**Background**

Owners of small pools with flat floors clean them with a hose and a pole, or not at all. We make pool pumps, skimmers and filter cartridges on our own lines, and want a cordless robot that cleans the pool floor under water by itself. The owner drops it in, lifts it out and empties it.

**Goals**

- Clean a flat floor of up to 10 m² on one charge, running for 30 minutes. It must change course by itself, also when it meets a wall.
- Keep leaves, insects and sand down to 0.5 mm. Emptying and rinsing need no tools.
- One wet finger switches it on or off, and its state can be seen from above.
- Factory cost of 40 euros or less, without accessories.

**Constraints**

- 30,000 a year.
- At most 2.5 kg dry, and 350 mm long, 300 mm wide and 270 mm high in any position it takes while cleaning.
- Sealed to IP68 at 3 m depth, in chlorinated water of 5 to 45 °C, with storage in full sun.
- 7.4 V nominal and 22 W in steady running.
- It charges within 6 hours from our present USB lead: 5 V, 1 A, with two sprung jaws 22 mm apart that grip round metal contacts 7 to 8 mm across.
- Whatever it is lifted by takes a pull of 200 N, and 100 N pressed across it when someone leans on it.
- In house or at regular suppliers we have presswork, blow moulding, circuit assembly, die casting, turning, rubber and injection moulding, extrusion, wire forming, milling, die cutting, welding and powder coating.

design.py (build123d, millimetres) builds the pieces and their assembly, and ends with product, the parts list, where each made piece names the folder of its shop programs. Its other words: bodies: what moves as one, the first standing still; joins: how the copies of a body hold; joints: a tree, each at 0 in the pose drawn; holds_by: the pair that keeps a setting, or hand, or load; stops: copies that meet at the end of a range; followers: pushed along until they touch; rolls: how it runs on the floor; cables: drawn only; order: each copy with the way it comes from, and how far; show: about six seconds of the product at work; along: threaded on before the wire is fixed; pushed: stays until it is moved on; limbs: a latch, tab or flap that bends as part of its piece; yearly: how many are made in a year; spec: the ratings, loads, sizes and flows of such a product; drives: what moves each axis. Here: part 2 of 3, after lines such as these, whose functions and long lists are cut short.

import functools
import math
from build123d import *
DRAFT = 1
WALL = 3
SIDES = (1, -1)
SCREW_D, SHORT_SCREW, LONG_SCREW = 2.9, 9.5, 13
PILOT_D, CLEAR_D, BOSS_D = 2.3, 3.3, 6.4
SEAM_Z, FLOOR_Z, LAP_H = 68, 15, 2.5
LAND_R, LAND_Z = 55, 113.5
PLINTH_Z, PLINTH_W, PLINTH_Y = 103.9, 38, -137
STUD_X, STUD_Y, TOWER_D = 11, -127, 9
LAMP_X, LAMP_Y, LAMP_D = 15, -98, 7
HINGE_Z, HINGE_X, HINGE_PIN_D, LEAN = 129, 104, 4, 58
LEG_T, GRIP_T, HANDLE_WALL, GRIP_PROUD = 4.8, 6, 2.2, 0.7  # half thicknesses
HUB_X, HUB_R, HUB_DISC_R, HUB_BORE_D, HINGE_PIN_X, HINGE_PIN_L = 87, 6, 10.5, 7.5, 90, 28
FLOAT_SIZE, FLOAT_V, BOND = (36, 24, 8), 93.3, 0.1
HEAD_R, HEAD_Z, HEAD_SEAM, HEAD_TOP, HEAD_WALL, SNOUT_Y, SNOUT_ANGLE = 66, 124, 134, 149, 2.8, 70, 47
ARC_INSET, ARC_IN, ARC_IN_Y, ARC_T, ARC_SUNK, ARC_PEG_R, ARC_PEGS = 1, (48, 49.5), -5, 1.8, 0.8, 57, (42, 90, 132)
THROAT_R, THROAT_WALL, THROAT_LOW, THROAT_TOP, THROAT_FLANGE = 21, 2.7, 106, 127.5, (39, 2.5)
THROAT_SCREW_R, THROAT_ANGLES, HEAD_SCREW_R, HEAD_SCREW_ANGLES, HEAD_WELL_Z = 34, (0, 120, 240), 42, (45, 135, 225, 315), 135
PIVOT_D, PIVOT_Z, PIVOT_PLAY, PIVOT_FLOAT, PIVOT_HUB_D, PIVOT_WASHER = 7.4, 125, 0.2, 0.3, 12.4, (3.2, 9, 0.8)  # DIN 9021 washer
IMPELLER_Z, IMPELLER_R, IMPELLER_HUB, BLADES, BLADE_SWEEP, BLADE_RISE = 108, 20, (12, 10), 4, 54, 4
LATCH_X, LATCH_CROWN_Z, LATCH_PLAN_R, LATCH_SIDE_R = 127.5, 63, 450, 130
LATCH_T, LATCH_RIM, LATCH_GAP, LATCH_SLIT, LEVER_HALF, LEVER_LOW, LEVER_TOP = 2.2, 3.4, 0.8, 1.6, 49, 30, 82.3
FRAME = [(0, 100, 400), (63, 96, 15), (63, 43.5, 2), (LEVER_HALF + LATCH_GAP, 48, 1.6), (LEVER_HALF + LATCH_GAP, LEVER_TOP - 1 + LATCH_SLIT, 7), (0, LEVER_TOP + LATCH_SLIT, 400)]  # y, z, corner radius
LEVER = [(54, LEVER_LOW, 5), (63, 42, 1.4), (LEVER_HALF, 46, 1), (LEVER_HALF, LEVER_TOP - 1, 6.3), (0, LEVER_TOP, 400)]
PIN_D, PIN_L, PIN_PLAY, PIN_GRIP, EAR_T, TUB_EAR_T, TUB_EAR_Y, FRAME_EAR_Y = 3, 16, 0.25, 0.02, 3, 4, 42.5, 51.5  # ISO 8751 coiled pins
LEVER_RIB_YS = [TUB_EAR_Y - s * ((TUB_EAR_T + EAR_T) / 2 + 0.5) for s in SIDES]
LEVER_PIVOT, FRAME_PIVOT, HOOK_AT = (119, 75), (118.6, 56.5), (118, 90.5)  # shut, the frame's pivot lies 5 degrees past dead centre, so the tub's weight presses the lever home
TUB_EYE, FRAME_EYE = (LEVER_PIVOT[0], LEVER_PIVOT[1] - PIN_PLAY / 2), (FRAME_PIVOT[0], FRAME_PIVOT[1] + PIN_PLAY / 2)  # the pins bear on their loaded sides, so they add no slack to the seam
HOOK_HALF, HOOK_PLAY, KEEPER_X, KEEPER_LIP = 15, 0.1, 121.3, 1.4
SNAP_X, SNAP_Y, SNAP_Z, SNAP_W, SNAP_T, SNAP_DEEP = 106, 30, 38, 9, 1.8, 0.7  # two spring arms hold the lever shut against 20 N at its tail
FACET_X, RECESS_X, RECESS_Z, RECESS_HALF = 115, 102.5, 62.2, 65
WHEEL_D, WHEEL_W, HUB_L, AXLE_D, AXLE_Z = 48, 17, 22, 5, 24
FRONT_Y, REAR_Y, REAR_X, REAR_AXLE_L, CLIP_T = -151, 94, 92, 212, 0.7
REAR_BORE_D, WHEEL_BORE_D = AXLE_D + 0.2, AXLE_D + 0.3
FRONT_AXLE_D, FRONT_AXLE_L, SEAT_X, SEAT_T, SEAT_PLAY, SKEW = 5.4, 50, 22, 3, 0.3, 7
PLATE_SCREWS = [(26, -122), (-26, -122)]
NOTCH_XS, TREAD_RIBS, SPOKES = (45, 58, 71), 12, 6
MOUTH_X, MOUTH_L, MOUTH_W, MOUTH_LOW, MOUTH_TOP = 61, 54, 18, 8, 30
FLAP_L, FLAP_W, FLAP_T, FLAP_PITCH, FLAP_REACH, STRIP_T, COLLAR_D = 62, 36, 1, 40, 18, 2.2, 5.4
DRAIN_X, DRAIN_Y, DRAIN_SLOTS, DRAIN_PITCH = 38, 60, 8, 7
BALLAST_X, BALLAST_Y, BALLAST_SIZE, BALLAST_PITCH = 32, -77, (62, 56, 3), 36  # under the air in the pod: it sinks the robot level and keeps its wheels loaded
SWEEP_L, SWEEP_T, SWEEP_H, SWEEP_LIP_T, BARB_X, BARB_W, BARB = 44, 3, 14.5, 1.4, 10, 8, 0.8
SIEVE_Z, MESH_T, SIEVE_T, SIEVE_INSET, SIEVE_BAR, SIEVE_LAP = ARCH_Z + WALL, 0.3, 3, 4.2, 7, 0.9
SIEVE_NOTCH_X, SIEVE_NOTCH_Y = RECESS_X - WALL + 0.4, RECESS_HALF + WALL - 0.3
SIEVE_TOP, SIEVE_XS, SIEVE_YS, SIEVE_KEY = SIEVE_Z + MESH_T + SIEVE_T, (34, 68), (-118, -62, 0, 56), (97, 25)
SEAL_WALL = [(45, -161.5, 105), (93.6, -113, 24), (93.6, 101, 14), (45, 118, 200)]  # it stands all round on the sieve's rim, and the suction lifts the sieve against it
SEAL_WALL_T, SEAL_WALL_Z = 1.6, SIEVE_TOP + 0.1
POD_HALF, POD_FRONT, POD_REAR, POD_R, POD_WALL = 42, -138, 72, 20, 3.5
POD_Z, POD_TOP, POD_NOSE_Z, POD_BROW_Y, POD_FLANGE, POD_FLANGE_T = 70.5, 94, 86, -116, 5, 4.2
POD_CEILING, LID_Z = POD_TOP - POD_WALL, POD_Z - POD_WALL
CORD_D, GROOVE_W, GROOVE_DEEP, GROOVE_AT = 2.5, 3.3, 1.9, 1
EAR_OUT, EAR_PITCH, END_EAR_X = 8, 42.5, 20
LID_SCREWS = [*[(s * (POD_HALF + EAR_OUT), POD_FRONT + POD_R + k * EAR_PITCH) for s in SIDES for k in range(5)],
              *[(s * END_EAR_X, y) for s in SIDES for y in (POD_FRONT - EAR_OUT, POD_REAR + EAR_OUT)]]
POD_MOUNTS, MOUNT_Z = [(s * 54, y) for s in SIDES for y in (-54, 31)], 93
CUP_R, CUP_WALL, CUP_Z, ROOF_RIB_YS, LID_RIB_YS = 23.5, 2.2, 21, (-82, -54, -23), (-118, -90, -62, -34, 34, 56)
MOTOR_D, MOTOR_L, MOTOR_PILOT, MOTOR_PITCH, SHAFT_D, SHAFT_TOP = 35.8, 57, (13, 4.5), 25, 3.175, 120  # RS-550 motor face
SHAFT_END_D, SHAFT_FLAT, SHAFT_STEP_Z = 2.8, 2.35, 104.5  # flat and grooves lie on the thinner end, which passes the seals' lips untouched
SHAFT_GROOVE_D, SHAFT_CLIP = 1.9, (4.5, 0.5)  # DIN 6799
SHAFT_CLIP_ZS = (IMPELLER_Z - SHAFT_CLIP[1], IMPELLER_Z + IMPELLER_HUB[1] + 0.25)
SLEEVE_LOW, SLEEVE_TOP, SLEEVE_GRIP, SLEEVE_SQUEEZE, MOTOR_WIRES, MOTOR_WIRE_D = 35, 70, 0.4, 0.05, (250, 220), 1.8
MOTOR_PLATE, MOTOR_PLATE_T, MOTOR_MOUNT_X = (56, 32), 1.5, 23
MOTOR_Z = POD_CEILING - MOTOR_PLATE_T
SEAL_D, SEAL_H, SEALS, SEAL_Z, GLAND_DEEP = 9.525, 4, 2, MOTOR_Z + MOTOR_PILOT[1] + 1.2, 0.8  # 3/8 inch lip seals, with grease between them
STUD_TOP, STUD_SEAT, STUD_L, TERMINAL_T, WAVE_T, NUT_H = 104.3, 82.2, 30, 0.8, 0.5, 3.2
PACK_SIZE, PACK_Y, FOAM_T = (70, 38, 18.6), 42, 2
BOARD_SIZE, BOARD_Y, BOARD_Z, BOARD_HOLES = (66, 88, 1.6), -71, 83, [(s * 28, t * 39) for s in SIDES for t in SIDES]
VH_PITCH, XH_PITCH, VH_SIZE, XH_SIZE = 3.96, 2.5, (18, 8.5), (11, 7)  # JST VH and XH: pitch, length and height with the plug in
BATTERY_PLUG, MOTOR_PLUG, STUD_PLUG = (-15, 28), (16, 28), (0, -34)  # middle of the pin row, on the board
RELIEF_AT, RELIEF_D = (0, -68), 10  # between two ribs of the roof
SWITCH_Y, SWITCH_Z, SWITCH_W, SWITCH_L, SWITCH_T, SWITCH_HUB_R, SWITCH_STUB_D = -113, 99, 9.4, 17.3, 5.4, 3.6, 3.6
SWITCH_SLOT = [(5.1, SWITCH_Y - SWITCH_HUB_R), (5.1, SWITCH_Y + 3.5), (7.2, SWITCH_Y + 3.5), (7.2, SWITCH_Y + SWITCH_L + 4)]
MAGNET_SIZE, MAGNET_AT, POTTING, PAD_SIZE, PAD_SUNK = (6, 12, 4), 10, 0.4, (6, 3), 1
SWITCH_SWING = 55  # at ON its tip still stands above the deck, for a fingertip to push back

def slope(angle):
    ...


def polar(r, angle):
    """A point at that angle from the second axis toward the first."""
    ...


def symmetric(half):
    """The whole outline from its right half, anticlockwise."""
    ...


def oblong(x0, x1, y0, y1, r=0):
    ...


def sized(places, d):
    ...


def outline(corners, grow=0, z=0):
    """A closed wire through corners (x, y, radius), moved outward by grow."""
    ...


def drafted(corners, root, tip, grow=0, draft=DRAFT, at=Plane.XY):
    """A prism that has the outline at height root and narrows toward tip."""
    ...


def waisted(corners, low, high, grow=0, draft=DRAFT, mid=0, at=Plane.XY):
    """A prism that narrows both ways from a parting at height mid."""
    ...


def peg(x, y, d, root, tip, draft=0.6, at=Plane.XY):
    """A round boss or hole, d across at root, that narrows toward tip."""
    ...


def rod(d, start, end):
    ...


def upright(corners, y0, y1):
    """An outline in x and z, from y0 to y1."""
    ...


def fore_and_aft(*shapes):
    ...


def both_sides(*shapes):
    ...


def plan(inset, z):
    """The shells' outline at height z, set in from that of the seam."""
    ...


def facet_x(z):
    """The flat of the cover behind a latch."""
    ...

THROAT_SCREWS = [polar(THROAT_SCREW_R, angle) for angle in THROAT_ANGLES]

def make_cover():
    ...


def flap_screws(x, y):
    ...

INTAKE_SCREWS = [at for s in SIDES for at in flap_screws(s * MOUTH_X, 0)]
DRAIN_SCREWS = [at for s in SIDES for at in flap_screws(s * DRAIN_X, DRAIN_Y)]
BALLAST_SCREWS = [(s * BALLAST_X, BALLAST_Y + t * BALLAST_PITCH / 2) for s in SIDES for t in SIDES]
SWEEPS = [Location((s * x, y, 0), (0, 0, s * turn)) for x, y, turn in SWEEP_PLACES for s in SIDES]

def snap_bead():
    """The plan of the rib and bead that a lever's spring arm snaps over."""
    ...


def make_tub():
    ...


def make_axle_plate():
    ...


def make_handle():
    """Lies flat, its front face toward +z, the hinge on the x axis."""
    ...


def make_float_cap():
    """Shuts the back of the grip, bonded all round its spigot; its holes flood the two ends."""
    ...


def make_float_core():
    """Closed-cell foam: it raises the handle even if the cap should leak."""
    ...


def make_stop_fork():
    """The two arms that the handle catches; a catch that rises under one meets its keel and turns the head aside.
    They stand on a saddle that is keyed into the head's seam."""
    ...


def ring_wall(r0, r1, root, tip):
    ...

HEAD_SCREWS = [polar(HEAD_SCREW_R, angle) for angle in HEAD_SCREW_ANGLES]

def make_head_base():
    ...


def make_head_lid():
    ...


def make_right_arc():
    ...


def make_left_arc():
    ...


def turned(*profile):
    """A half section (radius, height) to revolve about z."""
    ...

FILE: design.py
def make_throat():
    """The duct round the impeller. Its three struts carry the head's bearing, which is small so that the jets turn the head easily."""
    r, outside, (flange_r, flange_t), top = THROAT_R, THROAT_R + THROAT_WALL, THROAT_FLANGE, HEAD_TOP - HEAD_WALL
    strut = upright([(PIVOT_D / 2 + 1, PIVOT_Z), (outside - 0.5, PIVOT_Z), (outside - 0.7, THROAT_TOP + 3, 2), (PIVOT_D / 2 + 1, top - 7)], -2, 2)
    with BuildPart() as throat:
        revolve(turned((r + 0.2, THROAT_LOW, 1.8), (outside - 0.1, THROAT_LOW), (outside, LAND_Z), (flange_r, LAND_Z), (flange_r - 0.1, LAND_Z + flange_t), (outside, LAND_Z + flange_t),
                       (outside - 0.15, THROAT_TOP), (r + 0.2, THROAT_TOP), (r, PIVOT_Z)), Axis.Z)
        add([Rot(0, 0, 90 - angle) * (strut & drafted(oblong(0, 30, -1.1, 1.1), PIVOT_Z, top, draft=0.6)) for angle in THROAT_ANGLES])
        add(peg(0, 0, PIVOT_HUB_D, PIVOT_Z, top))
        add(peg(0, 0, PIVOT_D + PIVOT_PLAY, top, PIVOT_Z, 0.55), mode=Mode.SUBTRACT)
        with Locations(*[(*at, LAND_Z + flange_t) for at in THROAT_SCREWS]):
            Hole(CLEAR_D / 2, flange_t)
    return throat.part


def blade_height(angle):
    """The middle of an impeller blade over the hub's foot, at an angle from the blade's centre line."""
    return IMPELLER_HUB[1] / 2 - 1 - BLADE_RISE * angle / BLADE_SWEEP


def shaft_seat(top, play=0.1):
    """A bore for the motor's shaft with its flat, from z = 0."""
    return peg(0, 0, SHAFT_END_D + play, 0, top, 0) - Solid.make_box(2, 4, top + 2, Plane((SHAFT_FLAT - SHAFT_END_D / 2 + play / 2, -2, -1)))


def make_impeller():
    """Four screw blades; it turns anticlockwise seen from above."""
    d, high = IMPELLER_HUB
    with BuildPart() as impeller:
        revolve(turned((0, 0), (d / 2 - 0.06, 0), (d / 2, high / 2 - 1), (d / 2 - 0.07, high, 2.5), (0, high)), Axis.Z)
        angles = [BLADE_SWEEP * (k / 6 - 0.5) for k in range(7)]
        blade = Solid.make_loft([Rot(0, 0, a) * (Plane.XZ * outline(oblong(d / 2 - 1, IMPELLER_R, blade_height(a) - 0.8, blade_height(a) + 0.8))) for a in angles])
        add([Rot(0, 0, 360 * k / BLADES) * blade for k in range(BLADES)])
        add([shaft_seat(high), peg(0, 0, SHAFT_END_D + 0.7, 0, 0.9, 45)], mode=Mode.SUBTRACT)
    return impeller.part


# ---------------------------------------------------------------- latches

def latch_skin(depth, high=0.45, wide=9):
    """All that lies inside the latch's face, or a surface that deep under it."""
    centre = Vector(LATCH_X - LATCH_SIDE_R, 0, LATCH_CROWN_Z)
    arc = [centre + Vector(math.cos(a), 0, math.sin(a)) * (LATCH_SIDE_R - depth) for a in (-high, 0, high)]
    back = [Vector(60, 0, p.Z) for p in (arc[2], arc[0])]
    section = Face(Wire([Edge.make_three_point_arc(*arc), Edge.make_line(arc[2], back[0]), Edge.make_line(*back), Edge.make_line(back[1], arc[0])]))
    pivot = Axis((LATCH_X - LATCH_PLAN_R, 0, 0), (0, 0, 1))
    return Solid.revolve(section.rotate(pivot, -wide), 2 * wide, pivot)


def latch_prism(half, grow=0):
    return drafted(symmetric(half), LATCH_X - 14, LATCH_X + 1, 0.15 + grow, at=Plane.YZ)


def latch_panel(half):
    """A curved panel with a rim, seen from +x."""
    with BuildPart() as panel:
        add(latch_skin(0))
        add(latch_prism(half), mode=Mode.INTERSECT)
        face = max(panel.faces().filter_by(lambda f: f.normal_at().X > 0.8), key=lambda f: f.area)
        fillet(face.edges(), 0.9)
        add(latch_skin(LATCH_RIM), mode=Mode.SUBTRACT)
        add(latch_skin(LATCH_T) & latch_prism(half, -1.85), mode=Mode.SUBTRACT)
    return panel.part


def latch_ear(corners, y):
    """A pair of ribs behind a panel."""
    slab = drafted(oblong(y - EAR_T / 2, y + EAR_T / 2, 20, 110), LATCH_X, 105, 0.1, 0.6, Plane.YZ)
    return fore_and_aft(upright(corners, y - EAR_T, y + EAR_T) & slab & latch_skin(LATCH_T / 2))


def pin_bores(at, d, y):
    """A bore each side, from y outward; side cores draw them."""
    return fore_and_aft(rod(d, (at[0], y, at[1]), (at[0], 120, at[1])))


def hook_room(low):
    """The room behind the frame's hook, from height low; a side core draws it downward."""
    x, z = HOOK_AT
    return upright([(x, low), (LATCH_X - 3.4, low), (LATCH_X - 3.4, LEVER_TOP + LATCH_SLIT), (LATCH_X - 5, z + 2.6), (x, z + 2.6)], -30, 30) & drafted(oblong(100, 130, -HOOK_HALF - 1, HOOK_HALF + 1), z + 3, low, 0, -1)


def pin_ways(grow=0):
    """Notches in the back of the frame's rim, through which the core pins of its eyes pass."""
    x, z = FRAME_EYE
    return fore_and_aft(drafted(oblong(FRAME_EAR_Y + 2 * EAR_T, 120, z - 2.6, z + 2.6), x - 5, x + PIN_D / 2 + 0.4 + grow, grow, 2, Plane.YZ))


def make_latch_frame():
    (x, z), (hx, hz) = FRAME_PIVOT, HOOK_AT
    nose, root = facet_x(hz - 1), hz + KEEPER_LIP + 0.4
    hook = upright([(LATCH_X, root), (LATCH_X, root + 2.5), (hx - 1.2, root + 2.3, 1), (hx - 1, hz + HOOK_PLAY, 0.8), (hx + 1, hz + HOOK_PLAY, 0.8), (hx + 1.2, root)], -30, 30)
    with BuildPart() as frame:
        add(latch_panel(FRAME))
        add(hook_room(LEVER_TOP) & latch_skin(LATCH_T), mode=Mode.SUBTRACT)
        # ribs with the eyes at their feet; their round heads ride on the cover and keep the hook over its keeper
        add(latch_ear([(x - 3.1, z - 3.3, 3), (LATCH_X, z - 5), (LATCH_X, hz + 5.1), (nose + 2.4, hz + 4.9), (nose, hz + 1.5, 3), (nose, hz - 1), (FACET_X + 0.8, hz - 9)], FRAME_EAR_Y))
        # the hook, and the rib that stiffens the top bar behind it
        add(hook & drafted(oblong(-HOOK_HALF, HOOK_HALF, 20, 110), LATCH_X, 105, 0.1, 0.6, Plane.YZ) & latch_skin(LATCH_T / 2))
        add(drafted(oblong(-FRAME_EAR_Y, FRAME_EAR_Y, root + 0.3, root + 1.5), LATCH_X, hx, 0.1, 0.6, Plane.YZ) & latch_skin(LATCH_T / 2))
        add(pin_ways(), mode=Mode.SUBTRACT)
        add(pin_bores(FRAME_EYE, PIN_D + PIN_PLAY, FRAME_EAR_Y - EAR_T), mode=Mode.SUBTRACT)
    return frame.part


def snap_groove():
    """The notch of a spring arm, where it sits on its bead; a side core draws it."""
    notch = [*snap_bead()[1:5], (snap_bead()[4][0], 120), (snap_bead()[1][0], 120)]
    return Solid.extrude(Face(outline(notch, 0.08, SNAP_Z - SNAP_W / 2 - 1)), (0, 0, SNAP_W + 2))


def make_latch_lever():
    (x, z), (fx, fz) = LEVER_PIVOT, FRAME_PIVOT
    tip = RECESS_X + (SNAP_Z + SNAP_W / 2 - FLOOR_Z + 1) * slope(DRAFT)  # the arms' tips land on the tub and stop the lever
    arm = drafted(oblong(SNAP_Y - SNAP_T, SNAP_Y, SNAP_Z - SNAP_W / 2, SNAP_Z + SNAP_W / 2), LATCH_X, tip, (LATCH_X - SNAP_X) * slope(0.6), 0.6, Plane.YZ)
    lead_in = Solid.extrude(Face(outline([(tip - 1.5, SNAP_Y - 1.8), (tip + 3, SNAP_Y + 0.9), (tip - 1.5, SNAP_Y + 0.9)], z=SNAP_Z - SNAP_W)), (0, 0, 2 * SNAP_W))
    with BuildPart() as lever:
        add(latch_panel(LEVER))
        for y in LEVER_RIB_YS:
            add(latch_ear([(fx - 3.1, fz - 2.2, 3.1), (LATCH_X, fz - 11), (LATCH_X, z + 3.3), (x - 3.3, z + 3.1, 3)], y))
        add(fore_and_aft((arm & latch_skin(LATCH_T / 2)) - lead_in - snap_groove()))
        for at in (LEVER_PIVOT, FRAME_PIVOT):
            add(pin_bores(at, PIN_D - PIN_GRIP, LEVER_RIB_YS[0] - EAR_T), mode=Mode.SUBTRACT)
    return lever.part


def plain_pin(d, length, edge=0.4):
    with BuildPart() as pin:
        with BuildSketch():
            Circle(d / 2)
        extrude(amount=length)
        chamfer(pin.edges().filter_by(GeomType.CIRCLE), edge)
    return pin.part


ROD_CHAMFER = 0.4


def make_handle_pin():
    """Knurled at its outer end."""
    return plain_pin(HINGE_PIN_D, HINGE_PIN_L, ROD_CHAMFER)


# ---------------------------------------------------------------- running gear

def make_wheel():
    r, web, half = WHEEL_D / 2, 1.1, WHEEL_W / 2
    with BuildPart() as wheel:
        with BuildSketch(Plane.XZ):
            with BuildLine():
                side = [(r - 1.1, 6.5), (r - 2.5, 6.5), (r - 2.7, web), (r - 5.4, web), (r - 5.6, half), (r - 7, half), (r - 7.2, web), (5.1, web), (4.9, HUB_L / 2),
                        (WHEEL_BORE_D / 2 + 0.4, HUB_L / 2), (WHEEL_BORE_D / 2 + 0.1, HUB_L / 2 - 0.4)]
                Polyline(*side, (WHEEL_BORE_D / 2, 0), *[(x, -z) for x, z in reversed(side)])
                ThreePointArc((r - 1.1, -6.5), (r, 0), side[0])
            make_face()
        revolve(axis=Axis.Z)
        add([Rot(0, 0, 360 * k / TREAD_RIBS) * waisted(oblong(r - 6.2, r - 1.7, -0.8, 0.8), -half + 0.6, half - 0.6) for k in range(TREAD_RIBS)])
        add([Rot(0, 0, 360 * (k + 0.25) / SPOKES) * waisted(oblong(4, r - 6.4, -0.8, 0.8), -6, 6) for k in range(SPOKES)])
    return wheel.part


def make_front_axle():
    """Knurled where the wheel is pressed on."""
    return plain_pin(FRONT_AXLE_D, FRONT_AXLE_L, ROD_CHAMFER)


CLIP_X, CLIP_GROOVE_D, CLIP_GROOVE_W = REAR_X + HUB_L / 2 + 0.3, 4, CLIP_T + 0.05  # DIN 6799 groove


def make_rear_axle():
    """Lies along z, centred."""
    with BuildPart() as axle:
        with BuildSketch(Plane.XZ):
            Rectangle(AXLE_D / 2, REAR_AXLE_L, align=(Align.MIN, Align.CENTER))
            with Locations(*[(CLIP_GROOVE_D / 2, s * (CLIP_X + CLIP_GROOVE_W / 2)) for s in SIDES]):
                Rectangle(AXLE_D, CLIP_GROOVE_W, align=(Align.MIN, Align.CENTER), mode=Mode.SUBTRACT)
        revolve(axis=Axis.Z)
        chamfer(axle.edges().filter_by(lambda e: abs(e.center().Z) > REAR_AXLE_L / 2 - 0.1), ROD_CHAMFER)
    return axle.part


# ---------------------------------------------------------------- flaps, blades, ballast and sieve

FLAP_OUTLINE = oblong(-FLAP_L / 2, FLAP_L / 2, -MOUTH_W / 2 - 3, FLAP_W - MOUTH_W / 2 - 3, 4)
BALLAST_OUTLINE = oblong(-BALLAST_SIZE[0] / 2, BALLAST_SIZE[0] / 2, -BALLAST_SIZE[1] / 2, BALLAST_SIZE[1] / 2, 5)
FLAP_HOLES, BALLAST_HOLES = sized(flap_screws(0, 0), COLLAR_D + 0.2), sized([(0, s * BALLAST_PITCH / 2) for s in SIDES], 3.8)


def blank(corners, thickness, holes=()):
    with BuildPart() as piece:
        with BuildSketch():
            add(Face(outline(corners)))
            for x, y, d in holes:
                with Locations((x, y)):
                    Circle(d / 2, mode=Mode.SUBTRACT)
        extrude(amount=thickness, dir=(0, 0, 1))
    return piece.part


def make_flap():
    return blank(FLAP_OUTLINE, FLAP_T, FLAP_HOLES)


SCREEN_OUTLINE = oblong(-FLAP_L / 2, FLAP_L / 2, -MOUTH_W / 2 - 4, MOUTH_W / 2 + 4, 3)


def make_drain_screen():
    return blank(SCREEN_OUTLINE, MESH_T)


def make_flap_strip():
    with BuildPart() as strip:
        with BuildSketch():
            RectangleRounded(FLAP_L - 2, 9, 3)
        extrude(amount=STRIP_T, taper=2)
        add([peg(s * FLAP_PITCH / 2, 0, COLLAR_D, 0, -FLAP_T) for s in SIDES])  # the screws bear through these, not through the rubber
        add(drafted(oblong(4 - FLAP_PITCH / 2, FLAP_PITCH / 2 - 4, -0.7, 0.7), 0, -0.2, draft=30))  # the bead that grips the flap
        with Locations(*[(s * FLAP_PITCH / 2, 0, STRIP_T) for s in SIDES]):
            Hole(CLEAR_D / 2)
    return strip.part


def make_ballast():
    return blank(BALLAST_OUTLINE, BALLAST_SIZE[2], BALLAST_HOLES)


def make_floor_blade():
    """Lies flat: a thick back for the groove, two barbed tails that pull through the floor, and a thin lip toward -y."""
    with BuildPart() as blade:
        add(waisted(oblong(-SWEEP_L / 2, SWEEP_L / 2, -6, 0), -SWEEP_T / 2, SWEEP_T / 2))
        add(waisted([(-SWEEP_L / 2 + 0.5, -1), (-SWEEP_L / 2 + 0.5, -SWEEP_H, 4), (SWEEP_L / 2 - 0.5, -SWEEP_H, 4), (SWEEP_L / 2 - 0.5, -1)], -SWEEP_LIP_T / 2, SWEEP_LIP_T / 2))
        tail = symmetric([(BARB_W / 2, -1), (BARB_W / 2, WALL + 0.1), (BARB_W / 2 + BARB, WALL + 0.1), (BARB_W / 2 - 1, WALL + 4)])
        add([Location((s * BARB_X, 0, 0)) * waisted(tail, -SWEEP_T / 2 + 0.15, SWEEP_T / 2 - 0.15) for s in SIDES])
    return blade.part


MESH_HOLES = [(0, 0, 2 * CUP_R + 6)]


def make_sieve_mesh():
    """It reaches as far as the cover's sealing wall, and is melted onto the frame's rim and bars."""
    return blank(symmetric(SEAL_WALL), MESH_T, MESH_HOLES)


def make_sieve_frame():
    key_x, key_y = SIEVE_KEY
    with BuildSketch() as whole:
        add(Face(plan(SIEVE_INSET, 0)))
        add([*both_sides(Face(outline(oblong(SIEVE_NOTCH_X, 140, -SIEVE_NOTCH_Y, SIEVE_NOTCH_Y)))), Face(outline(oblong(key_x - 0.6, 140, key_y - 3, key_y + 3, 1)))], mode=Mode.SUBTRACT)
    with BuildSketch() as windows:
        add(Face(outline(symmetric(SEAL_WALL), -4.5)))
        with Locations(*[(s * x, 0) for s in SIDES for x in SIEVE_XS]):
            Rectangle(SIEVE_BAR, 400, mode=Mode.SUBTRACT)
        with Locations(*[(0, y) for y in SIEVE_YS]):
            Rectangle(400, SIEVE_BAR, mode=Mode.SUBTRACT)
        Circle(CUP_R + 11, mode=Mode.SUBTRACT)
    with BuildPart() as frame:
        with BuildSketch():
            add(whole.sketch)
            add(windows.sketch, mode=Mode.SUBTRACT)
            Circle(CUP_R + 1, mode=Mode.SUBTRACT)
        extrude(amount=SIEVE_T, dir=(0, 0, 1))
        # stiffening ribs, which the fingers lift it by
        add(both_sides(drafted(oblong(SIEVE_XS[1] - 0.8, SIEVE_XS[1] + 0.8, -133, 104), 1, SIEVE_T + 6),
                       *[drafted(oblong(POD_HALF + 4.5, SEAL_WALL[1][0] - 3, y - 0.8, y + 0.8), 1, SIEVE_T + 3) for y in SIEVE_YS[1:]]))
    return frame.part


# ---------------------------------------------------------------- power pod

POD = oblong(-POD_HALF, POD_HALF, POD_FRONT, POD_REAR, POD_R)
BOARD_SCREWS = [(x, BOARD_Y + y) for x, y in BOARD_HOLES]
MOTOR_SCREWS = [(s * MOTOR_PITCH / 2, 0) for s in SIDES]
MOTOR_MOUNTS = [(s * MOTOR_MOUNT_X, 0) for s in SIDES]
STUDS = [(s * STUD_X, STUD_Y) for s in SIDES]


def pod_body(wall=0):
    """The pod's hood as one solid, or with wall the room inside it."""
    side = [(POD_FRONT - 11, POD_Z - 5), (POD_REAR + 5, POD_Z - 5), (POD_REAR + 5, POD_TOP), (POD_BROW_Y, POD_TOP, 5), (POD_FRONT - 11, 1.5 * POD_NOSE_Z - 0.5 * POD_TOP)]
    with BuildPart() as pod:
        add(drafted(POD, POD_Z - bool(wall), POD_TOP + 1, -wall, 1.5))
        extrude(Face(Plane.YZ * outline(side, -wall)), 60, both=True, mode=Mode.INTERSECT)
        fillet([e for e in pod.edges() if e.bounding_box().min.Z > POD_Z + 3], 4 - wall)
    return pod.part


def inward(x, y):
    """A place beside the pod, with its y axis pointing at the pod's wall."""
    return Location((x, y, 0), (0, 0, math.copysign(90, x) if abs(x) > POD_HALF else 180 * (y > 0)))


def pod_flange(root, tip):
    """The flange of hood and lid, with an ear at each screw."""
    return [drafted(POD, root, tip, POD_FLANGE), *[inward(*at) * drafted(oblong(-4, 4, -4, 7, 1.5), root, tip) for at in LID_SCREWS]]


def switch_stop():
    """A gusset that the rim of the switch's blade lands on."""
    foot, tip = [Vector(SWITCH_Y, SWITCH_Z) + Vector(*polar(along, SWITCH_SWING)) + Vector(*polar(SWITCH_T - SWITCH_HUB_R, SWITCH_SWING + 90)) for along in (4.5, 11)]
    side = [(foot.X - 0.2, POD_TOP - 1), (tip.X + 2.5, POD_TOP - 1), (tip.X + 1.2, tip.Y), (tip.X, tip.Y), (foot.X, foot.Y)]
    return extrude(Face(Plane.YZ * outline(side)), 10, both=True, mode=Mode.PRIVATE) & drafted(oblong(MAGNET_SIZE[0] / 2, SWITCH_W / 2 + 0.3, -140, -80), POD_TOP - 1, tip.Y + 1, draft=0.6)

def make_pod_housing():
    pilot_d, pilot_h = MOTOR_PILOT
    pilot_top, seal_top, mid = MOTOR_Z + pilot_h + 0.7, SEAL_Z + SEALS * SEAL_H, POD_TOP - 1
    with BuildPart() as pod:
        add(pod_body())
        add(pod_flange(POD_Z, POD_Z + POD_FLANGE_T))
        add(pod_body(POD_WALL), mode=Mode.SUBTRACT)
        add(drafted(POD, POD_Z, POD_Z + GROOVE_DEEP, GROOVE_AT + GROOVE_W / 2) - drafted(POD, POD_Z + GROOVE_DEEP, POD_Z, GROOVE_AT - GROOVE_W / 2), mode=Mode.SUBTRACT)
        # bosses of the lid, and the sleeves that hang the pod under the cover
        for x, y in LID_SCREWS + POD_MOUNTS:
            add(inward(x, y) * drafted(oblong(-0.9, 0.9, 0, max(abs(x) - POD_HALF, EAR_OUT) + 1.5), POD_Z + 3, POD_Z + 11))
        add([peg(*at, BOSS_D + 0.2, POD_Z + 3, POD_Z + 13) for at in LID_SCREWS])
        add([peg(*at, PILOT_D, POD_Z, POD_Z + 11) for at in LID_SCREWS], mode=Mode.SUBTRACT)
        for x, y in POD_MOUNTS:
            add([peg(x, y, 11.4, POD_Z, MOUNT_Z), drafted(oblong(*sorted((x, math.copysign(POD_HALF + 3.5, x))), y - 4.5, y + 4.5), POD_Z, POD_Z + POD_FLANGE_T - 1)])
            add([peg(x, y, 7.2, POD_Z, MOUNT_Z - WALL), peg(x, y, CLEAR_D, POD_Z, MOUNT_Z, 0)], mode=Mode.SUBTRACT)
        # the seat of the seals with its lead-in, a snout that keeps sand off them, and three ribs that centre the motor
        add([peg(0, 0, pilot_d + 5.2, mid, pilot_top + 2.2), peg(0, 0, SEAL_D + 4.6, mid, seal_top + 2), peg(0, 0, SHAFT_D + 4, seal_top + 1, SHAFT_CLIP_ZS[0] - 1.2, 10)])
        add([peg(0, 0, pilot_d + 0.6, POD_CEILING, pilot_top), peg(0, 0, SEAL_D + 1, pilot_top, pilot_top + 1.3, 25), peg(0, 0, SEAL_D, POD_CEILING, seal_top, 0),
             peg(0, 0, SHAFT_D + 0.6, POD_CEILING, 110, 0)], mode=Mode.SUBTRACT)
        add([peg(*polar(pilot_d / 2 + 0.8, angle), 1.58, pilot_top, POD_CEILING + 0.5, 0) for angle in THROAT_ANGLES])
        # blind bosses of the motor plate, and pockets for the heads of the motor's screws
        for places, outside, bore, depth in ((MOTOR_MOUNTS, BOSS_D + 0.4, PILOT_D, 8.7), (MOTOR_SCREWS, 10.6, 6.4, 2.8)):
            add([peg(*at, outside, mid, POD_CEILING + depth + 2.4) for at in places])
            add([peg(*at, bore, POD_CEILING, POD_CEILING + depth) for at in places], mode=Mode.SUBTRACT)
        # stud towers
        for x, y in STUDS:
            add([peg(x, y, TOWER_D + 0.3, 88, STUD_TOP), peg(x, y, TOWER_D + 0.3, 88, STUD_SEAT)])
            add([peg(x, y, 4.6, STUD_SEAT, STUD_TOP), peg(x, y, 6.5, STUD_TOP, STUD_TOP - GLAND_DEEP)], mode=Mode.SUBTRACT)
        # the switch's cradle and stop, and the holes of the lamp and the relief valve
        with BuildPart(mode=Mode.ADD):
            add(drafted(oblong(-9.3, 9.3, SWITCH_SLOT[0][1] - 2.4, SWITCH_SLOT[-1][1] + 2.2, 1.5), mid - 0.5, PLINTH_Z - WALL - 0.2))
            add(drafted(symmetric(SWITCH_SLOT), PLINTH_Z, POD_TOP - 2, 0.35), mode=Mode.SUBTRACT)
            add(drafted(oblong(-7.7, 7.7, SWITCH_Y - SWITCH_STUB_D / 2, SWITCH_Y + SWITCH_STUB_D / 2), PLINTH_Z, SWITCH_Z - SWITCH_STUB_D / 2 - 0.1, 0.2), mode=Mode.SUBTRACT)
        add(both_sides(switch_stop()))
        add(peg(0, SWITCH_Y, PAD_SIZE[0] + 0.3, POD_TOP + 1, POD_TOP - PAD_SUNK, 0), mode=Mode.SUBTRACT)
        with Locations((LAMP_X, LAMP_Y, POD_TOP)):
            Hole(LAMP_D / 2 + 0.05, POD_WALL)
        with Locations((*RELIEF_AT, POD_TOP)):
            Hole(RELIEF_D / 2 + 0.05, POD_WALL)
        # board bosses, ribs under the roof, and the battery's cradle
        add([peg(*at, BOSS_D, POD_CEILING + 1, BOARD_Z) for at in BOARD_SCREWS])
        add([peg(*at, PILOT_D, BOARD_Z, BOARD_Z + 8.6) for at in BOARD_SCREWS], mode=Mode.SUBTRACT)
        reach = POD_HALF - POD_WALL + 0.5
        add([drafted(oblong(-reach, reach, y - 0.9, y + 0.9), POD_CEILING + 1, POD_CEILING - 4) for y in ROOF_RIB_YS])
        for side in SIDES:
            y = PACK_Y + side * (PACK_SIZE[1] / 2 + 1.1)
            add([drafted(oblong(x - 6, x + 6, y - 0.9, y + 0.9), POD_CEILING + 1, POD_Z + 7) for x in (-20, 20)])
            x = side * (PACK_SIZE[0] / 2 + 0.2)
            add([drafted(oblong(*sorted((x, side * (reach + 0.5))), y - 0.9, y + 0.9), POD_CEILING, POD_Z + 6) for y in (PACK_Y - 8, PACK_Y + 8)])
    return pod.part


def cup_room_r(z):
    """The radius inside the lid's cup."""
    return CUP_R - CUP_WALL - (LID_Z - z) * slope(DRAFT)


def make_pod_lid():
    rib_z = SEAL_WALL_Z + 0.3
    with BuildPart() as ribs:
        add(both_sides(drafted(oblong(SIEVE_XS[0] - 0.9, SIEVE_XS[0] + 0.9, POD_FRONT - 5, POD_REAR + 5), LID_Z + 1, rib_z)))
        add([drafted(oblong(-POD_HALF - 5, POD_HALF + 5, y - 0.9, y + 0.9), LID_Z + 1, rib_z + 1.5) for y in LID_RIB_YS])
        add(drafted(POD, LID_Z + 2, rib_z - 1, GROOVE_AT), mode=Mode.INTERSECT)
    with BuildPart() as lid:
        add(pod_flange(POD_Z, LID_Z))
        cup = peg(0, 0, 2 * CUP_R, LID_Z, CUP_Z, DRAFT)
        add(cup.fillet(4, cup.edges().sort_by(Axis.Z)[:1]))
        # a rib under the O-ring holds it squeezed between the screws; the keels keep the sieve down, and the ring seals on its hub
        add(drafted(POD, LID_Z, rib_z, GROOVE_AT + 1.2) - drafted(POD, rib_z, LID_Z, GROOVE_AT - 1.1))
        add([ribs.part, ring_wall(CUP_R + 3.4, CUP_R + 5.2, LID_Z, SEAL_WALL_Z)])
        room = peg(0, 0, 2 * cup_room_r(POD_Z), POD_Z, CUP_Z + CUP_WALL, DRAFT)
        add([room.fillet(1.8, room.edges().sort_by(Axis.Z)[:1]), peg(0, 0, 2 * cup_room_r(POD_Z) + 1.6, POD_Z, POD_Z - 1.6, 30)], mode=Mode.SUBTRACT)
        add(drafted(POD, POD_Z, POD_Z + 2.5, -POD_WALL - 0.3, 4) - drafted(POD, POD_Z + 2.5, POD_Z, -POD_WALL - 1.8))
        with Locations(*[(*at, POD_Z) for at in LID_SCREWS]):
            Hole(CLEAR_D / 2, POD_WALL)
    return lid.part


WIRE_R = (MOTOR_D + MOTOR_WIRE_D) / 2 + 0.05


def make_motor_sleeve():
    """Stretched over the can and greased into the wet cup, it takes the motor's heat to the water and steadies its tail; its grooves hold the leads."""
    bore = MOTOR_D / 2 - SLEEVE_GRIP
    with BuildPart() as sleeve:
        revolve(turned((bore, SLEEVE_LOW), (cup_room_r(SLEEVE_LOW) - 0.7, SLEEVE_LOW), (cup_room_r(SLEEVE_LOW + 2) + SLEEVE_SQUEEZE, SLEEVE_LOW + 2),
                       (cup_room_r(SLEEVE_TOP) + SLEEVE_SQUEEZE, SLEEVE_TOP), (MOTOR_D / 2 + 0.6, SLEEVE_TOP), (bore, SLEEVE_TOP - 1.5)), Axis.Z)
        with BuildSketch(Plane.XY.offset(SLEEVE_LOW)):
            with PolarLocations(WIRE_R - 1, 2, 90 - MOTOR_WIRES[0], MOTOR_WIRES[0] - MOTOR_WIRES[1], endpoint=True):
                SlotCenterToCenter(2, MOTOR_WIRE_D + 0.1)
        extrude(amount=SLEEVE_TOP - SLEEVE_LOW, mode=Mode.SUBTRACT)
    return sleeve.part


MOTOR_PLATE_OUTLINE = oblong(-MOTOR_PLATE[0] / 2, MOTOR_PLATE[0] / 2, -MOTOR_PLATE[1] / 2, MOTOR_PLATE[1] / 2, 8)
MOTOR_PLATE_HOLES = [(0, 0, MOTOR_PILOT[0] + 0.2), *sized(MOTOR_SCREWS + MOTOR_MOUNTS, CLEAR_D)]


def make_motor_plate():
    return blank(MOTOR_PLATE_OUTLINE, MOTOR_PLATE_T, MOTOR_PLATE_HOLES)


def make_lamp_window():
    r, top = LAMP_D / 2, 11.4
    with BuildPart() as window:
        revolve(turned((2, -POD_WALL), (r - 0.05, -POD_WALL), (r, 0), (r + 1.5, 0), (r + 1.45, 1.5), (r + 0.1, 1.5), (r - 0.05, top, 1), (0, top), (0, top - 1.6), (1.8, top - 1.6)), Axis.Z)
    return window.part


def make_switch_lever():
    """The blade points along +y, its front toward +z."""
    back = SWITCH_HUB_R - SWITCH_T
    with BuildPart() as lever:
        blade = waisted([(-SWITCH_W / 2, 0), (SWITCH_W / 2, 0), (SWITCH_W / 2, SWITCH_L, 1.5), (-SWITCH_W / 2, SWITCH_L, 1.5)], back, SWITCH_HUB_R)
        add(blade.fillet(0.8, blade.edges().group_by(Axis.Z)[-1].filter_by(lambda e: e.center().Y > 1)))
        add(rod(2 * SWITCH_HUB_R - 0.1, (-6, 0, 0), (6, 0, 0)) & waisted(oblong(-SWITCH_W / 2 - 0.1, SWITCH_W / 2 + 0.1, -5, 5), -5, 5))
        add(rod(SWITCH_STUB_D, (-7.2, 0, 0), (7.2, 0, 0)))
        add(drafted(oblong(-2.6, 2.6, -1.5, 1.5), 5, -1), mode=Mode.SUBTRACT)
        w, length, t = MAGNET_SIZE  # the magnet lies under a skin of potting
        add(drafted(oblong(-w / 2, w / 2, MAGNET_AT - length / 2, MAGNET_AT + length / 2), back, back + POTTING + t, 0.15, 0.6), mode=Mode.SUBTRACT)
    return lever.part


PACK_PAD = oblong(-30, 30, -16, 16, 3)


def make_pack_pad():
    return blank(PACK_PAD, FOAM_T)


BOARD_R, BOARD_HOLE_D, VH_HOLE_D = 3, 3.2, 1.7


def make_board():
    w, length, t = BOARD_SIZE
    with BuildPart() as board:
        add(blank(oblong(-w / 2, w / 2, -length / 2, length / 2, BOARD_R), t, sized(BOARD_HOLES, BOARD_HOLE_D)))
        for at, ways in ((BATTERY_PLUG, 4), (MOTOR_PLUG, 2)):  # JST VH pins
            with Locations((*at, t)), GridLocations(VH_PITCH, 0, ways, 1):
                Hole(VH_HOLE_D / 2)
    return board.part


# ---------------------------------------------------------------- bought parts

def headed(d, length, head_d, head_h, crown_d, point=0.4, tip=None, socket=0):
    with BuildPart() as screw:
        with BuildSketch(Plane.XZ):
            with BuildLine():
                rim, crown = (head_d / 2, head_h * (0.15 if socket else 0.45)), (crown_d / 2, head_h)
                Polyline(crown, (0, head_h), (0, -length), ((tip or d - 2 * point) / 2, -length), (d / 2, point - length), (d / 2, 0), (head_d / 2, 0), rim)
                SagittaArc(rim, crown, -0.2)
            make_face()
        revolve(axis=Axis.Z)
        with BuildSketch(Plane.XY.offset(head_h)):
            if socket:
                RegularPolygon(socket / 2, 6, major_radius=False)
            else:
                Rectangle(2.6, 0.7)
                Rectangle(0.7, 2.6)
        extrude(amount=-1.3, mode=Mode.SUBTRACT)
    return screw.part


def tapping_screw(length):
    return headed(SCREW_D, length, 5.5, 2.4, 3.6, 2.3, 0.6)


def annulus(bore, outside, thickness):
    with BuildPart() as ring:
        with BuildSketch():
            Circle(outside / 2)
            Circle(bore / 2, mode=Mode.SUBTRACT)
        extrude(amount=thickness)
    return ring.part


def o_ring(bore, cord):
    with BuildPart() as ring:
        Torus((bore + cord) / 2, cord / 2)
    return ring.part


def pod_ring():
    path = outline(POD, GROOVE_AT)
    with BuildPart() as ring:
        with BuildSketch(Plane(path @ 0, z_dir=path % 0)):
            Circle(CORD_D / 2)
        sweep(path=path)
    return ring.part


def lock_nut_m4():
    with BuildPart() as nut:
        with BuildSketch():
            RegularPolygon(3.5, 6, major_radius=False)
        extrude(amount=NUT_H)
        add(peg(0, 0, 6.6, NUT_H, 5, 15.5))
        Hole(2)
    return nut.part


def e_clip(groove, outside, thickness):
    with BuildPart() as clip:
        with BuildSketch():
            Circle(outside / 2)
            Circle(groove / 2, mode=Mode.SUBTRACT)
            Rectangle(outside, 0.83 * groove, align=(Align.MIN, Align.CENTER), mode=Mode.SUBTRACT)
        extrude(amount=thickness)
    return clip.part


def block_magnet():
    with BuildPart() as magnet:
        Box(*MAGNET_SIZE, align=(Align.CENTER, Align.CENTER, Align.MIN))
    return magnet.part


def coiled_pin():
    return plain_pin(PIN_D, PIN_L, 0.3)


def rubber_foot(d, high):
    with BuildPart() as foot:
        revolve(turned((0, 0), (d / 2, 0), (d * 0.42, -high), (0, -high)), Axis.Z)
    return foot.part


def ring_terminal():
    with BuildPart() as terminal:
        with BuildSketch():
            Circle(4)
            Rectangle(8, 3.4, align=(Align.MIN, Align.CENTER))
            Circle(2.15, mode=Mode.SUBTRACT)
        extrude(amount=-TERMINAL_T)
        add(rod(3.2, (6.5, 0, -1.6), (12, 0, -1.6)))
    return terminal.part


def motor_case():
    """The face lies at z = 0, the can below it."""
    with BuildPart() as case:
        revolve(turned((SHAFT_D / 2 + 0.03, MOTOR_PILOT[1]), (MOTOR_PILOT[0] / 2, MOTOR_PILOT[1]), (MOTOR_PILOT[0] / 2, 0), (MOTOR_D / 2, 0, 1.2), (MOTOR_D / 2, -MOTOR_L, 1),
                       (6.5, -MOTOR_L), (6.5, -MOTOR_L - 4), (0, -MOTOR_L - 4), (0, -MOTOR_L - 2.2), (SHAFT_D / 2 + 0.03, -MOTOR_L - 2.2)), Axis.Z)
        with Locations(*MOTOR_SCREWS):
            Hole(1.5, 6)
        with BuildSketch(Plane.XY.offset(-MOTOR_L)):
            with Locations(*[(s * 13, 0) for s in SIDES]):
                Rectangle(0.6, 4)
        extrude(amount=-6)
    return case.part


def motor_rotor():
    top, step, end_r = SHAFT_TOP - MOTOR_Z, SHAFT_STEP_Z - MOTOR_Z, SHAFT_END_D / 2
    with BuildPart() as shaft:
        revolve(turned((0, -MOTOR_L - 2), (SHAFT_D / 2, -MOTOR_L - 2), (SHAFT_D / 2, step), (end_r, step + (SHAFT_D / 2 - end_r) / slope(15)), (end_r, top - 0.3), (end_r - 0.3, top), (0, top)), Axis.Z)
        with Locations((SHAFT_FLAT - end_r, 0, top)):
            Box(2, 4, SHAFT_TOP - IMPELLER_Z + 0.3, align=(Align.MIN, Align.CENTER, Align.MAX), mode=Mode.SUBTRACT)
        add([Location((0, 0, z - MOTOR_Z)) * annulus(SHAFT_GROOVE_D, SHAFT_D + 1, SHAFT_CLIP[1] + 0.05) for z in SHAFT_CLIP_ZS], mode=Mode.SUBTRACT)
    return shaft.part


def lip_seal():
    r = SEAL_D / 2 + 0.12
    with BuildPart() as seal:
        revolve(turned((SHAFT_D / 2 + 0.3, 0), (r, 0), (r, SEAL_H), (r - 1, SEAL_H), (r - 1, 1.2), (2.5, 1.2), (2.3, SEAL_H - 0.6), (SHAFT_D / 2 - 0.15, SEAL_H - 0.6), (SHAFT_D / 2 - 0.15, 2.6)), Axis.Z)
    return seal.part


def battery_pack():
    with BuildPart() as pack:
        with BuildSketch(Plane.YZ):
            RectangleRounded(PACK_SIZE[1], PACK_SIZE[2], 8.5, align=(Align.CENTER, Align.MIN))
        extrude(amount=PACK_SIZE[0] / 2, both=True)
    return pack.part


def relief_valve():
    """Body, spring and shut valve as one piece: gas lifts it from below and leaves at the sides."""
    r = RELIEF_D / 2
    with BuildPart() as valve:
        revolve(turned((3.5, -POD_WALL), (r - 0.05, -POD_WALL), (r, 0), (r + 2, 0), (r + 2, 1.5), (r, 1.5), (r, 7, 1), (0, 7), (0, 1), (3.5, 1)), Axis.Z)
        add(rod(3, (-r - 1, 0, 4.2), (r + 1, 0, 4.2)), mode=Mode.SUBTRACT)
    return valve.part


def plug(ways, pitch, length, high):
    """The wires leave toward +y. A side-entry header and its keyed plug, which pulls out, as one piece."""
    with BuildPart() as body:
        with BuildSketch():
            with Locations((0, length / 2 - 0.7)):
                Rectangle(ways * pitch + (0 if pitch > 3 else 2.4), length + 1.4)
        extrude(amount=high - 1.5)
        with BuildSketch(Plane.XY.offset(high - 1.5)):
            with Locations((0, length * 0.6)):
                Rectangle(pitch, length * 0.6)
        extrude(amount=1.5)
    return body.part


# ---------------------------------------------------------------- assembly

def down(x, y, z):
    """The place of a screw that is driven downward."""
    return Location((x, y, z))


def up(x, y, z):
    """The place of a screw that is driven upward, or of a piece turned over."""
    return Location((x, y, z), (0, 180, 0))


def along_x(x, y, z, side=1):
    return Location((x, y, z), (0, 90 * side, 0))


def latch_pins():
    """The places of one latch's pins: two for the lever, then two for the frame."""
    ends = ((LEVER_PIVOT, LEVER_RIB_YS[1] + EAR_T / 2), (FRAME_PIVOT, FRAME_EAR_Y + EAR_T / 2))
    return [Location((x, s * y, z), (90 * s, 0, 0)) for (x, z), y in ends for s in SIDES]


HOME = Location((0, 0, 0))
LATCHES = [Location((0, 0, 0), (0, 0, turn)) for turn in (0, 180)]
HANDLE = Location((0, 0, HINGE_Z), (90 - LEAN, 0, 0))
SWITCH = Location((0, SWITCH_Y, SWITCH_Z), (90, 0, 0))
BOARD = up(0, BOARD_Y, BOARD_Z)

if __name__ == "__main__":
    short_screw, long_screw = tapping_screw(SHORT_SCREW), tapping_screw(LONG_SCREW)
    wheel, flap, strip, screen, blade, ballast = make_wheel(), make_flap(), make_flap_strip(), make_drain_screen(), make_floor_blade(), make_ballast()
    latch_frame, latch_lever, latch_pin, handle_pin = make_latch_frame(), make_latch_lever(), coiled_pin(), make_handle_pin()
    assembly = Compound(children=[
        HOME * make_tub(),  # Tub-1
        HOME * make_cover(),  # Cover-1
        HOME * make_axle_plate(),  # Axle plate-1
        *[up(*at, FLOOR_Z) * short_screw for at in PLATE_SCREWS],  # Axle plate screw
        along_x(-FRONT_AXLE_L / 2, FRONT_Y, AXLE_Z) * make_front_axle(),  # Front axle-1
        along_x(0, FRONT_Y, AXLE_Z) * wheel,  # Wheel-1
        *[along_x(s * REAR_X, REAR_Y, AXLE_Z) * wheel for s in SIDES],  # Wheel
        along_x(0, REAR_Y, AXLE_Z) * make_rear_axle(),  # Rear axle-1
        *[along_x(s * (CLIP_X + 0.025), REAR_Y, AXLE_Z, s) * Rot(0, 0, 90 + 90 * s) * e_clip(CLIP_GROOVE_D, 9, CLIP_T) for s in SIDES],  # Axle clip
        *[down(s * MOUTH_X, 0, MOUTH_TOP) * flap for s in SIDES],  # Intake flap
        *[up(s * DRAIN_X, DRAIN_Y, FLOOR_Z) * flap for s in SIDES],  # Drain flap
        *[down(s * DRAIN_X, DRAIN_Y, FLOOR_Z + WALL) * screen for s in SIDES],  # Drain screen
        *[down(s * MOUTH_X, FLAP_REACH, MOUTH_TOP + FLAP_T) * strip for s in SIDES],  # Flap strip
        *[up(s * DRAIN_X, DRAIN_Y + FLAP_REACH, FLOOR_Z - FLAP_T) * strip for s in SIDES],  # Flap strip
        *[down(*at, MOUTH_TOP + FLAP_T + STRIP_T) * short_screw for at in INTAKE_SCREWS],  # Flap screw
        *[up(*at, FLOOR_Z - FLAP_T - STRIP_T) * short_screw for at in DRAIN_SCREWS],  # Flap screw
        *[up(s * BALLAST_X, BALLAST_Y, FLOOR_Z) * ballast for s in SIDES],  # Ballast
        *[up(*at, FLOOR_Z - BALLAST_SIZE[2]) * short_screw for at in BALLAST_SCREWS],  # Ballast screw
        *[at * Location((0, 0, FLOOR_Z), (90, 0, 0)) * blade for at in SWEEPS],  # Floor blade
        down(0, 0, SIEVE_Z) * make_sieve_mesh(),  # Sieve mesh-1
        down(0, 0, SIEVE_Z + MESH_T) * make_sieve_frame(),  # Sieve frame-1
        *[at * latch_frame for at in LATCHES],  # Latch frame
        *[at * latch_lever for at in LATCHES],  # Latch lever
        *[side * at * latch_pin for side in LATCHES for at in latch_pins()],  # Latch pin
        HANDLE * make_handle(),  # Handle-1
        HANDLE * make_float_cap(),  # Float cap-1
        HANDLE * down(0, FLOAT_V, -LEG_T) * make_float_core(),  # Float core-1
        *[along_x(s * HINGE_PIN_X, 0, HINGE_Z, s) * handle_pin for s in SIDES],  # Handle pin
        HOME * make_head_base(),  # Head base-1
        HOME * make_head_lid(),  # Head lid-1
        HOME * make_stop_fork(),  # Stop fork-1
        down(0, 0, HEAD_TOP - ARC_SUNK) * make_right_arc(),  # Right arc-1
        down(0, 0, HEAD_TOP - ARC_SUNK) * make_left_arc(),  # Left arc-1
        *[up(*at, HEAD_WELL_Z) * short_screw for at in HEAD_SCREWS],  # Head screw
        HOME * make_throat(),  # Pump throat-1
        *[down(*at, LAND_Z + THROAT_FLANGE[1]) * short_screw for at in THROAT_SCREWS],  # Throat screw
        up(0, 0, PIVOT_Z - PIVOT_FLOAT) * annulus(*PIVOT_WASHER),  # Pivot washer-1
        up(0, 0, PIVOT_Z - PIVOT_FLOAT - PIVOT_WASHER[2]) * long_screw,  # Pivot screw-1
        down(0, 0, IMPELLER_Z) * make_impeller(),  # Impeller-1
        *[down(0, 0, z) * e_clip(SHAFT_GROOVE_D, *SHAFT_CLIP) for z in SHAFT_CLIP_ZS],  # Impeller clip
        HOME * make_pod_housing(),  # Pod housing-1
        HOME * make_pod_lid(),  # Pod lid-1
        down(0, 0, POD_Z + GROOVE_DEEP / 2) * pod_ring(),  # Pod O-ring-1
        *[up(*at, LID_Z) * long_screw for at in LID_SCREWS],  # Lid screw
        *[up(*at, MOUNT_Z - WALL) * short_screw for at in POD_MOUNTS],  # Pod screw
        down(0, 0, MOTOR_Z) * motor_case(),  # Pump motor-1
        down(0, 0, MOTOR_Z) * motor_rotor(),  # Pump motor rotor-1
        down(0, 0, MOTOR_Z) * make_motor_plate(),  # Motor plate-1
        HOME * make_motor_sleeve(),  # Motor sleeve-1
        *[down(0, 0, SEAL_Z + k * SEAL_H) * lip_seal() for k in reversed(range(SEALS))],  # Shaft seal
        *[down(*at, POD_CEILING) * headed(3, 6, 5.6, 2.4, 3.2, 0.36) for at in MOTOR_SCREWS],  # Motor screw, locking patch
        *[up(*at, MOTOR_Z) * short_screw for at in MOTOR_MOUNTS],  # Motor plate screw
        *[down(*at, STUD_TOP - GLAND_DEEP / 2) * o_ring(4, 1) for at in STUDS],  # Stud O-ring
        *[down(*at, STUD_TOP) * headed(4, STUD_L, 7.6, 2.2, 3.1, 0.48, socket=2.5) for at in STUDS],  # Contact stud
        *[Location((*at, STUD_SEAT), (0, 0, 90 - 90 * s)) * ring_terminal() for at, s in zip(STUDS, SIDES)],  # Ring terminal
        *[up(*at, STUD_SEAT - TERMINAL_T) * annulus(4.3, 9, WAVE_T) for at in STUDS],  # Stud washer
        *[up(*at, STUD_SEAT - TERMINAL_T - WAVE_T) * Rot(0, 0, 30) * lock_nut_m4() for at in STUDS],  # Stud nut
        down(LAMP_X, LAMP_Y, POD_TOP) * make_lamp_window(),  # Lamp window-1
        down(*RELIEF_AT, POD_TOP) * relief_valve(),  # Relief valve-1
        SWITCH * make_switch_lever(),  # Switch lever-1
        SWITCH * down(0, MAGNET_AT, SWITCH_HUB_R - SWITCH_T + POTTING) * block_magnet(),  # Switch magnet-1
        up(0, SWITCH_Y, POD_TOP - PAD_SUNK) * rubber_foot(*PAD_SIZE),  # Switch friction pad-1
        down(0, PACK_Y, POD_Z) * battery_pack(),  # Battery pack-1
        down(0, PACK_Y, POD_CEILING - FOAM_T) * make_pack_pad(),  # Battery pad-1
        BOARD * make_board(),  # Control board-1
        *[up(*at, BOARD_Z - BOARD_SIZE[2]) * short_screw for at in BOARD_SCREWS],  # Board screw
        BOARD * down(*BATTERY_PLUG, BOARD_SIZE[2]) * plug(4, VH_PITCH, *VH_SIZE),  # Battery plug-1
        BOARD * down(*MOTOR_PLUG, BOARD_SIZE[2]) * plug(2, VH_PITCH, *VH_SIZE),  # Motor plug-1
        BOARD * Location((*STUD_PLUG, BOARD_SIZE[2]), (0, 0, 180)) * plug(2, XH_PITCH, *XH_SIZE),  # Stud plug-1
    ])


def copies(name, count, first=1):
    return [f"{name}-{k}" for k in range(first, first + count)]


def made(folder, material, finish, **more):
    return {"folder": folder, "material": material, "finish": finish, **more}


def put(names, way, travel, **more):
    return {"put": [names] if isinstance(names, str) else names, "from": way, "travel": travel, **more}


DARK, LIGHT, BLUE = "#74787e plastic", "#dcdcd8 plastic", "#12b4ea plastic"
ABOVE, BELOW = [0, 0, 1], [0, 0, -1]
STAINLESS = {"material": "stainless steel 316", "finish": "stainless steel"}
SHORT, LONG = {"bought": f"TAPPING {SCREW_D}x{SHORT_SCREW}", **STAINLESS}, {"bought": f"TAPPING {SCREW_D}x{LONG_SCREW}", **STAINLESS}
MOTOR = "RS-550 brushed DC motor 7.4 V 20 W 4400 rpm with suppression capacitors and a 90 C thermal cut-out in series, stainless shaft with a stepped end, flat and two clip grooves"
HANDLE_BACK = [0, math.cos(math.radians(LEAN)), -math.sin(math.radians(LEAN))]
NAMED = [(1, "right", 1), (2, "left", -1)]
SNAPS = [(f"{side} {end} snap", k, s, t) for k, side, s in NAMED for end, t in (("aft", s), ("fore", -s))]
SNAP_ROOT = 120.5
PLUG = {"material": "PA6", "finish": "white plastic"}
WIRE_Z = BOARD_Z - BOARD_SIZE[2] - 3.4
VH_END, XH_END = BOARD_Y + BATTERY_PLUG[1] + VH_SIZE[0], BOARD_Y + STUD_PLUG[1] - XH_SIZE[0]
TAB_Z = MOTOR_Z - MOTOR_L - 4


def wire(d, colour, *way):
    return {"d": d, "finish": f"{colour} plastic", "through": [["frame", list(at), list(heading)] for at, heading in way]}


def battery_wire(k, d, colour):
    x, at_pack = -BATTERY_PLUG[0] + (k - 1.5) * VH_PITCH, 27 + 2.2 * k
    return wire(d, colour, ((x, VH_END, WIRE_Z), (0, 1, 0)), ((x + 9 - k, -11 - k, WIRE_Z + 1), (0.8, 1, 0.1)), ((at_pack, 12, WIRE_Z + 3), (0, 1, 0)),
                ((at_pack, PACK_Y - PACK_SIZE[1] / 2, WIRE_Z + 3), (0, 1, 0)))


def stud_wire(s, colour):
    z = STUD_SEAT - 1.6
    return wire(1.2, colour, ((s * (STUD_X + 12), STUD_Y, z), (s, 0, 0)), ((s * 27.3, STUD_Y + 3, z - 3), (0, 1, -1)), ((s * 23, STUD_Y + 6, z - 6), (-s, 0, 0)),
                ((s * 7, STUD_Y + 6, z - 5), (-s, 0, 0.15)), ((s * XH_PITCH / 2, XH_END, WIRE_Z), (0, 1, 0)))


def motor_wire(k, colour, lead_in, lead_out):
    """From the plug down the motor's can, in a groove of the sleeve, to a tab."""
    along = [((*polar(WIRE_R, MOTOR_WIRES[k]), z), BELOW) for z in (SLEEVE_TOP + 1, SLEEVE_LOW - 1)]
    return wire(MOTOR_WIRE_D, colour, ((-MOTOR_PLUG[0] + (k - 0.5) * VH_PITCH, VH_END, WIRE_Z), (0, 1, 0)), *lead_in, *along, *lead_out)


product = {
    "name": "Cordless underwater pool floor cleaning robot",
    "yearly": 30000,
    "pieces": {
        "Tub": made("tub", "ASA", LIGHT),
        "Cover": made("cover", "ASA", DARK),
        "Axle plate": made("axle_plate", "ASA", LIGHT),
        "Front axle": made("front_axle", "stainless steel 316", "stainless steel"),
        "Rear axle": made("rear_axle", "stainless steel 316", "stainless steel"),
        "Wheel": made("wheel", "acetal (POM)", DARK),
        "Intake flap": made("flap", "silicone", "white rubber"),
        "Drain flap": made("flap", "silicone", "white rubber"),
        "Drain screen": made("drain_screen", "fabric", "white fabric"),  # woven polyester, 300 micron
        "Flap strip": made("flap_strip", "ASA", LIGHT),
        "Ballast": made("ballast", "stainless steel 316", "stainless steel"),
        "Floor blade": made("floor_blade", "TPE", "dark grey rubber"),
        "Sieve mesh": made("sieve_mesh", "fabric", "white fabric"),  # woven polyester, 300 micron
        "Sieve frame": made("sieve_frame", "PP", "white plastic"),
        "Latch frame": made("latch_frame", "ASA", BLUE),
        "Latch lever": made("latch_lever", "ASA", BLUE),
        "Handle": made("handle", "ASA", DARK),
        "Handle pin": made("handle_pin", "stainless steel 316", "stainless steel"),
        "Float cap": made("float_cap", "ASA", DARK),
        "Float core": made("float_core", "foam", "white foam"),  # closed-cell polyethylene
        "Head base": made("head_base", "ASA", DARK),
        "Head lid": made("head_lid", "ASA", DARK),
        "Stop fork": made("stop_fork", "ASA", DARK),
        "Right arc": made("right_arc", "ASA", BLUE),
        "Left arc": made("left_arc", "ASA", BLUE),
        "Pump throat": made("throat", "acetal (POM)", "black plastic"),
        "Impeller": made("impeller", "PP-GF30", "black plastic"),
        "Pod housing": made("pod_housing", "PC-ABS", DARK),
        "Pod lid": made("pod_lid", "PC-ABS", DARK),
        "Motor plate": made("motor_plate", "stainless steel 304", "stainless steel"),
        "Motor sleeve": made("motor_sleeve", "silicone", "grey rubber"),  # soft, filled with alumina, 2 W/m K
        "Lamp window": made("lamp_window", "PC", "clear"),
        "Switch lever": made("switch_lever", "ASA", BLUE),
        "Battery pad": made("pack_pad", "foam", "black foam"),
        "Control board": made("board", "FR4", "green"),
        "Axle plate screw": SHORT, "Flap screw": SHORT, "Throat screw": SHORT, "Pod screw": SHORT, "Board screw": SHORT, "Motor plate screw": SHORT,
        "Ballast screw": SHORT, "Head screw": SHORT, "Lid screw": LONG, "Pivot screw": LONG,
        "Pivot washer": {"bought": "DIN 9021 wide washer M3", **STAINLESS, "grams": 0.35},
        "Axle clip": {"bought": "DIN6799 4", **STAINLESS},
        "Impeller clip": {"bought": f"DIN6799 {SHAFT_GROOVE_D}", **STAINLESS},
        "Latch pin": {"bought": f"ISO 8751 coiled spring pin {PIN_D} x {PIN_L}, light duty", **STAINLESS, "grams": 0.4},
        "Switch friction pad": {"bought": "FOOT {}x{}".format(*PAD_SIZE)},
        "Switch magnet": {"bought": "NdFeB block magnet N52 12 x 6 x 4, epoxy coated", "material": "steel", "finish": "black paint", "grams": 2.2},
        "Pod O-ring": {"bought": "silicone O-ring 175 x 2.5, 50 Shore", "material": "silicone", "finish": "red rubber", "grams": 3},
        "Pump motor": {"bought": MOTOR, "material": "steel", "finish": "zinc steel", "grams": 215,
                       "threads": [{"male": False, "d": 3, "pitch": 0.5, "from": [x, y, 0], "to": [x, y, -6]} for x, y in MOTOR_SCREWS]},
        "Pump motor rotor": {"bought": MOTOR, "material": "stainless steel", "finish": "stainless steel", "grams": 5},
        "Shaft seal": {"bought": "NBR radial lip seal 1/8 x 3/8 x 5/32 inch with stainless garter spring", "material": "rubber NBR", "finish": "black rubber", "grams": 0.4},
        "Motor screw, locking patch": {"bought": "ISO7045 M3x6", **STAINLESS},  # nylon patch: liquid thread lock would crack the pod
        "Stud O-ring": {"bought": "ORING 4x1"},
        "Contact stud": {"bought": f"ISO7380 M4x{STUD_L}", **STAINLESS},
        "Ring terminal": {"bought": "crimp ring terminal M4, 0.5 mm2", "material": "copper", "finish": "tin", "grams": 0.6},
        "Stud washer": {"bought": "DIN137 M4", **STAINLESS},
        "Stud nut": {"bought": "ISO10511 M4", **STAINLESS},
        "Battery plug": {"bought": "JST VH 4-way side-entry connector, header and plug, 10 A", **PLUG, "grams": 3.1},
        "Motor plug": {"bought": "JST VH 2-way side-entry connector, header and plug, 10 A", **PLUG, "grams": 1.7},
        "Stud plug": {"bought": "JST XH 2-way side-entry connector, header and plug, 3 A", **PLUG, "grams": 0.6},
        "Battery pack": {"bought": "Li-ion battery pack 2S 18650 7.4 V 2.2 Ah with potted protection board, thermistor and balance lead, sealed in 0.1 mm polyethylene film", "material": "lithium-ion cells", "finish": "blue plastic", "grams": 100},
